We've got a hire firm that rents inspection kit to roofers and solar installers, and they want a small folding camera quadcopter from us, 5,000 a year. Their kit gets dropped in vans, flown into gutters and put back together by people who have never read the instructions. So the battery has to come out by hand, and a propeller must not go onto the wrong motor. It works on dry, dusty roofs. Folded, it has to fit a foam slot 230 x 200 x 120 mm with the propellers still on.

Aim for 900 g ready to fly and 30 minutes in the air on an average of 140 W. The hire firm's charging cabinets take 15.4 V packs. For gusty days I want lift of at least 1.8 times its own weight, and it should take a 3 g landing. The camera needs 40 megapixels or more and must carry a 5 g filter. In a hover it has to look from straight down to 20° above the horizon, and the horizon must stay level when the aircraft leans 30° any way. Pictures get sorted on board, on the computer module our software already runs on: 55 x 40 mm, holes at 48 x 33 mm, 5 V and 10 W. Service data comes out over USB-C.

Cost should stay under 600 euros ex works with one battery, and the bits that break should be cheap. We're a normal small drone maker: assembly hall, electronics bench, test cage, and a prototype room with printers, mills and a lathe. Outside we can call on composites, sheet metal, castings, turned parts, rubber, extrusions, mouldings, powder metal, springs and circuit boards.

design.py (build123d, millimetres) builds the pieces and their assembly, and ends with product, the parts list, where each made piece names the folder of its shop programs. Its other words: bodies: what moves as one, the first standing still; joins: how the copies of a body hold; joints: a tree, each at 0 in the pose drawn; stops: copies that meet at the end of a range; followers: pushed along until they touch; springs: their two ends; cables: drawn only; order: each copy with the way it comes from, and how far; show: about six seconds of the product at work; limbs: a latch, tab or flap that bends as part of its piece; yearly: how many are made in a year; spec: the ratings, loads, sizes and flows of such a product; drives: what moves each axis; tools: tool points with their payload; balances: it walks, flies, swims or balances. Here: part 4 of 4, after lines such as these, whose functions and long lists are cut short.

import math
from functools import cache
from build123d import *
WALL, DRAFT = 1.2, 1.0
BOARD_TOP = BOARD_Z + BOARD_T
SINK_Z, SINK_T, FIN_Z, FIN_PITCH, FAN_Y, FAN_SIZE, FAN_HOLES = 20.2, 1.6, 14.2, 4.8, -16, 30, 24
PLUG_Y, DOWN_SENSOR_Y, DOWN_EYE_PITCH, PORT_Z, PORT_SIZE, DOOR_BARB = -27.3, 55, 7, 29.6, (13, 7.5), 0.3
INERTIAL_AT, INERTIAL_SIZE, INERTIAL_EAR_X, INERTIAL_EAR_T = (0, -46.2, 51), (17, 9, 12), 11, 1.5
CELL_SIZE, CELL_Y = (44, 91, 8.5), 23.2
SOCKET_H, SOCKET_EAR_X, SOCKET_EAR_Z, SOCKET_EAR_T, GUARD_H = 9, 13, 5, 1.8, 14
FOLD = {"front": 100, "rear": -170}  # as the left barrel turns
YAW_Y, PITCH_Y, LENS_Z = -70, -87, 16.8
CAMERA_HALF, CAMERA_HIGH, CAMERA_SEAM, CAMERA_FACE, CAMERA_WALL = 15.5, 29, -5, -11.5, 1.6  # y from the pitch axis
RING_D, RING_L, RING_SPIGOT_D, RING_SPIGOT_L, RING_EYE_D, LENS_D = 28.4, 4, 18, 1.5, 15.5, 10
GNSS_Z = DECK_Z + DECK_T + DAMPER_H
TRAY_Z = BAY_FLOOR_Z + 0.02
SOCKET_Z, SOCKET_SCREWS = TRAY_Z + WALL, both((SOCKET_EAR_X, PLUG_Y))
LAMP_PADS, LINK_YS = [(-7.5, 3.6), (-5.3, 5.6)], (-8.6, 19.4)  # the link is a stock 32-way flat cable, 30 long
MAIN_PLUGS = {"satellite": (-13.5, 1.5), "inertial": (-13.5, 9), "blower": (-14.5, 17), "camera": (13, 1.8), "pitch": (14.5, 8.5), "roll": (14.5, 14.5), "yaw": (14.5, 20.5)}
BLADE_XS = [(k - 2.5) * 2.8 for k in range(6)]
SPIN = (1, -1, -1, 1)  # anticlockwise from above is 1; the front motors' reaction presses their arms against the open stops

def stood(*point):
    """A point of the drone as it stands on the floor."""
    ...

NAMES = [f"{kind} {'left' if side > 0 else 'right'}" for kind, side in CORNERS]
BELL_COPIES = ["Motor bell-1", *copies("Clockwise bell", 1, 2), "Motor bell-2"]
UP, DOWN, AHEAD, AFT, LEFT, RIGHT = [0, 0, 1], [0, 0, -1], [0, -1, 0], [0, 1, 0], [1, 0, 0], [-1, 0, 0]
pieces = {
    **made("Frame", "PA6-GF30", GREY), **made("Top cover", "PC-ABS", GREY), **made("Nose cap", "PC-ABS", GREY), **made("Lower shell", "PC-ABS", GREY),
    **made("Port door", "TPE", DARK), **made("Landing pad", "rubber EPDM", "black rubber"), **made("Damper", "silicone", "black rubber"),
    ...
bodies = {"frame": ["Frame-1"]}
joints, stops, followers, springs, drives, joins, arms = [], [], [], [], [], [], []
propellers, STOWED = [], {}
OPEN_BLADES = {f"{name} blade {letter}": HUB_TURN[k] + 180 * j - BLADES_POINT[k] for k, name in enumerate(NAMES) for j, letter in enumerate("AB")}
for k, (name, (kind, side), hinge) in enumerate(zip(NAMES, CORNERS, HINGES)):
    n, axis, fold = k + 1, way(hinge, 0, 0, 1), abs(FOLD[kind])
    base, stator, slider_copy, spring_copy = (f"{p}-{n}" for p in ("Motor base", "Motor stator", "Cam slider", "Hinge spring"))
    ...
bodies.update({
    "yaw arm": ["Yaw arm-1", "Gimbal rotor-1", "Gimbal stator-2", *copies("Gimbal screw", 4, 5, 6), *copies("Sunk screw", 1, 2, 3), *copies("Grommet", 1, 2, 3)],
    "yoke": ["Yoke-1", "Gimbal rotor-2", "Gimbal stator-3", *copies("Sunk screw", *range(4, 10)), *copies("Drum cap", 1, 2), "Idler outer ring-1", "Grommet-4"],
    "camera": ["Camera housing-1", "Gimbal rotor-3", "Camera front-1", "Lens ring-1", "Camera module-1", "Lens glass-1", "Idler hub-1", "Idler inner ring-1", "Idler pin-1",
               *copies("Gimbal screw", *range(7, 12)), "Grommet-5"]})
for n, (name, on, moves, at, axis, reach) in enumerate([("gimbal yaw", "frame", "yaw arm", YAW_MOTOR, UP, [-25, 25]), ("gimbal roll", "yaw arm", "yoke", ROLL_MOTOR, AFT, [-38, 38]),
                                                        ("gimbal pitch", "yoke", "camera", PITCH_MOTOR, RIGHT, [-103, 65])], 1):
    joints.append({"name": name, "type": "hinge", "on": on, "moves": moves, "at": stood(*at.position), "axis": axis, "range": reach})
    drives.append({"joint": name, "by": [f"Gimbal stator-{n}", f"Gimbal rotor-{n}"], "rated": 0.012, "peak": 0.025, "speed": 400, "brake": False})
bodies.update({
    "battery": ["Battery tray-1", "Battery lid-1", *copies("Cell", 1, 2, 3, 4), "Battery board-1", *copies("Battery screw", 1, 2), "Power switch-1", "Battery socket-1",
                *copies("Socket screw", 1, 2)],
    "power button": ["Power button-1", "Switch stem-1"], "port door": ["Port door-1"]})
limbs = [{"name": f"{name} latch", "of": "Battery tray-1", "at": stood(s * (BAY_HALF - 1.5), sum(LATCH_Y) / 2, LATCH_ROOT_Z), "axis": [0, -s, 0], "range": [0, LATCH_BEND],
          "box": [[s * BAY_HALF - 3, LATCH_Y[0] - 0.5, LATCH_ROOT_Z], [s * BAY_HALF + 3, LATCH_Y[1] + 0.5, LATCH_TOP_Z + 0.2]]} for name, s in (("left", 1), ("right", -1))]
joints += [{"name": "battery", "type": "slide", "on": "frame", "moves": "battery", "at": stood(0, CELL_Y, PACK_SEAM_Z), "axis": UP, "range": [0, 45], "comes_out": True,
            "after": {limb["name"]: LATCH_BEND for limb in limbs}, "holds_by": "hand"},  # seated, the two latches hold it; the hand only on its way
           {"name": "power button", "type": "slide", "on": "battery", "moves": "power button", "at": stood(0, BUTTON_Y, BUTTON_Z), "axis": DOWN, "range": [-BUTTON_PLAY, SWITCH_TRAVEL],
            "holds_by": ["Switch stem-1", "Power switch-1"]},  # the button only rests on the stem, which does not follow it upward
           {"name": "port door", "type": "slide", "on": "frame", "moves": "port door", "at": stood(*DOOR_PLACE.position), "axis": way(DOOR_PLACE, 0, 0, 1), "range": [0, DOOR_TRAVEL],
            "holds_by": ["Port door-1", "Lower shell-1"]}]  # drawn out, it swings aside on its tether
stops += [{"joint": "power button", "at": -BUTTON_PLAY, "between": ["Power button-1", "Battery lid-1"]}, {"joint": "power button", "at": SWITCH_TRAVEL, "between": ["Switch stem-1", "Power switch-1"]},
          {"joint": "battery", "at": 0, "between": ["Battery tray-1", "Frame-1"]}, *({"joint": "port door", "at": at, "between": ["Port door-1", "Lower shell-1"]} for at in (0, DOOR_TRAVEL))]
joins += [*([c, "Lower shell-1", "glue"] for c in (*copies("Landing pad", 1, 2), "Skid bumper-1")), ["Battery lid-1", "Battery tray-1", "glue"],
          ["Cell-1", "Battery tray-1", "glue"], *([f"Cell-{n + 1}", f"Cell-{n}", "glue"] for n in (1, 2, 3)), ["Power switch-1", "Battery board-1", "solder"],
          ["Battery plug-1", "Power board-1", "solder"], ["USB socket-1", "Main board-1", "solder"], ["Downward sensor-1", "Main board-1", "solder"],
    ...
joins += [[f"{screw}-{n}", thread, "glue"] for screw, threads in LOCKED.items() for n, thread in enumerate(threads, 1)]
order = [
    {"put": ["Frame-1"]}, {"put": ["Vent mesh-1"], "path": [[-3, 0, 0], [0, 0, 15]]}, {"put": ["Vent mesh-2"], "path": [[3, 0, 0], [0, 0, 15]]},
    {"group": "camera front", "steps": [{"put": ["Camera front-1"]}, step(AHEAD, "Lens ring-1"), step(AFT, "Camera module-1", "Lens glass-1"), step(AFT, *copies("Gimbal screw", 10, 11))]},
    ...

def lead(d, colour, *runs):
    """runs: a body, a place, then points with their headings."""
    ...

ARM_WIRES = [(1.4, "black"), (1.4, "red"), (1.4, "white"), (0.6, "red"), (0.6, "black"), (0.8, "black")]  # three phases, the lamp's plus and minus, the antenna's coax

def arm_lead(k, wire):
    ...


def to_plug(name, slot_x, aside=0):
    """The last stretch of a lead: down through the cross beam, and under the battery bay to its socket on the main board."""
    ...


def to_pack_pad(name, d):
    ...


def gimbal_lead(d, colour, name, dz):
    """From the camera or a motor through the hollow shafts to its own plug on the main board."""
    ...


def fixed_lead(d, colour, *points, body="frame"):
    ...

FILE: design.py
# Rails and loads
#   15.4 V (17.6 full), 8 A in hover, 40 A peak: four cells > battery board (40 A of fuses, cell monitor, thermistor, 30 V switch transistors)
#       > blade connector > power board (surge diode), by 2 mm2 wires. The power button wakes the monitor from the lowest cell; the pack's
#       gauge then closes the switch over a bus of its own, and talks to the flight controller, which can open it, by a serial line.
#   Four rotor motors, no sensors, 3.8 A in front and 2.2 A behind in hover, limited to 10 A: one bridge of 40 and 60 V transistors each on the
#       power board, three 0.6 mm2 wires in 200 C insulation through each arm, soldered from under the board. Each bridge has an A4963, a
#       controller for P-channel high sides and N-channel low sides, which takes no bootstrap. Through the flat cable the flight controller
#       gives each its throttle (PWM), and writes its settings and reads its faults over a serial bus (SPI) with a select line each.
#   5 V, 3.4 A running and 4.8 A for a moment: 5 A converter on the power board > flat cable > main board, computer (2 A), blower, satellite
#       and inertial modules; four lamps by a pair through each arm, behind 56 ohms each, so that a short draws 90 mA.
#   3.3 V, 0.5 A: regulator on the main board > flight controller, barometer, downward sensor, camera.
#   Three gimbal motors, 5 V, 0.6 A peak, with Hall sensors: drivers on the main board, a flexible circuit each through the hollow shafts.
#   Camera: micro coax through the hollow shafts, with four lanes and the control bus to the computer, and its gyro to the flight controller.
#   Antennas: coax through the front arms to the computer's radio.
#   Each rear bundle hangs in a service loop from the top of the body's side, and swings from its gate as the arm folds. It has 36 mm
#       from the gate to the top of the loop, which lie 21 apart when open and 32 when folded. The front leads have 8 mm to spare in their pocket.
#   A dab of silicone relieves each soldered wire, holds the top of each loop, and holds the gimbal's cables in the yoke's groove.
cables = [lead(d, colour, *arm_lead(k, wire)) for k in range(4) for wire, (d, colour) in enumerate(ARM_WIRES[:6 if k < 2 else 5])]
cables += [gimbal_lead(1, "black", "camera", 0), gimbal_lead(0.3, "black", "pitch", 0.65), gimbal_lead(0.3, "black", "roll", -0.65), gimbal_lead(0.3, "black", "yaw", 1.0)]
TABS_Y = CELL_Y - CELL_SIZE[1] / 2
cables += [fixed_lead(d, colour, ((x, PLUG_Y, SOCKET_Z + SOCKET_H), UP), ((x, PLUG_Y, 69), UP), to_pack_pad(name, d), body="battery")
           for name, d, x, colour in (("pack plus", 2.8, BLADE_XS[0], "red"), ("pack minus", 2.8, BLADE_XS[-1], "black"), ("bus", 0.5, 0, "white"))]
cables += [fixed_lead(d, colour, ((x, TABS_Y - d / 2, z), (0, -0.2, 1)), ((x, TABS_Y - 3.2, 68.8), UP), ((x, TABS_Y + 2.5, 73), AFT), to_pack_pad(name, d), body="battery")
           for name, d, x, z, colour in (("cell plus", 2.8, -13, 63.5, "red"), ("cell minus", 2.8, 19, 40, "black"), ("taps", 0.5, 16.5, 52, "white"))]
# Each cell's plus tab is welded to the next one's minus tab
cables += [fixed_lead(2, "grey", ((x, TABS_Y - 1, z - 3.5), (0, -0.5, 1)), ((x, TABS_Y - 2, z), UP), ((x, TABS_Y - 1, z + 3.5), (0, 0.5, 1)), body="battery")
           for x, z in ((x, TRAY_Z + WALL + k * CELL_SIZE[2]) for k, x in enumerate((-19, 12, -19), 1))]
cables += [fixed_lead(0.3, colour, ((x, LINK_YS[0] + 1, BOARD_TOP + 0.9), AFT), ((x, sum(LINK_YS) / 2, BOARD_TOP + 5), AFT), ((x, LINK_YS[1] - 1, BOARD_TOP + 0.9), AFT))
           for x, colour in ((3.7, "red"), (0, "black"), (-3.7, "white"), (7, "white"), (-7, "white"))]  # the flat cable's 5 V, return and signal cores
cables += [fixed_lead(1.2, "black", ((-4, -66.5, GNSS_Z - 1.4), AFT), ((-3, -47, 64), (0, 1, -0.3)), *to_plug("satellite", -3, 0.7)),
           fixed_lead(1.2, "black", ((-6, INERTIAL_AT[1], INERTIAL_AT[2] + INERTIAL_SIZE[2] - 4), (0, 0.6, 1)), ((-6, -41.8, 61), AFT), *to_plug("inertial", -6, -0.7)),
           fixed_lead(1, "red", ((-15, -8, SINK_Z - 3), RIGHT), ((-20, -2.75, 24), UP), ((-20, -2.75, BOARD_TOP + 0.5), UP), ((-19.5, 3, 32.3), AFT),
                      ((MAIN_PLUGS["blower"][0] - 1, MAIN_PLUGS["blower"][1] - 2, BOARD_TOP + 1), (0.4, 0.8, -0.4)))]


def folded(kind, share):
    return {f"{kind} {side} fold": share * abs(FOLD[kind]) for side in ("left", "right")}


ROTORS = [f"{name} rotor" for name in NAMES]
product = {
    "name": "Folding camera quadcopter", "yearly": 5000, "pieces": pieces, "bodies": bodies, "joins": joins, "joints": joints, "stops": stops, "followers": followers,
    "limbs": limbs, "springs": springs, "drives": drives, "cables": cables, "order": order,
    "balances": True,
    "tools": [{"on": "Lens ring-1", "at": stood(0, PITCH_Y + CAMERA_FACE - RING_L, LENS_Z), "payload_kg": 0.005}],  # a filter on the lens
    "show": [{"move": STOWED, "seconds": 0.3}, {"move": folded("rear", 1), "seconds": 0.8}, {"move": folded("front", 1), "seconds": 0.6},
             {"move": folded("front", 0), "seconds": 0.6}, {"move": folded("rear", 0), "seconds": 0.8}, {"move": OPEN_BLADES, "seconds": 0.5},
             {"move": {**{r: 720 * s for r, s in zip(ROTORS, SPIN)}, "gimbal yaw": 22, "gimbal roll": 15}, "seconds": 1, "steady": True},
             {"move": {**{r: 1800 * s for r, s in zip(ROTORS, SPIN)}, "gimbal yaw": -22, "gimbal roll": -20, "gimbal pitch": 30}, "seconds": 1.1, "steady": True},
             {"move": {**{r: 2880 * s for r, s in zip(ROTORS, SPIN)}, "gimbal yaw": 0, "gimbal roll": 0, "gimbal pitch": -85}, "seconds": 1.1, "steady": True}],
    # Loads: a front and a rear rotor's greatest thrust, and a landing at 3 g on the skid.
    "spec": {"grams": 900, "volts": 15.4, "watts": 140, "run_hours": 0.5,
             "loads": [*({"on": bell, "newtons": 6.2, "way": UP} for bell in BELL_COPIES[::2]), {"on": "Skid bumper-1", "newtons": 27, "way": UP}]},
}
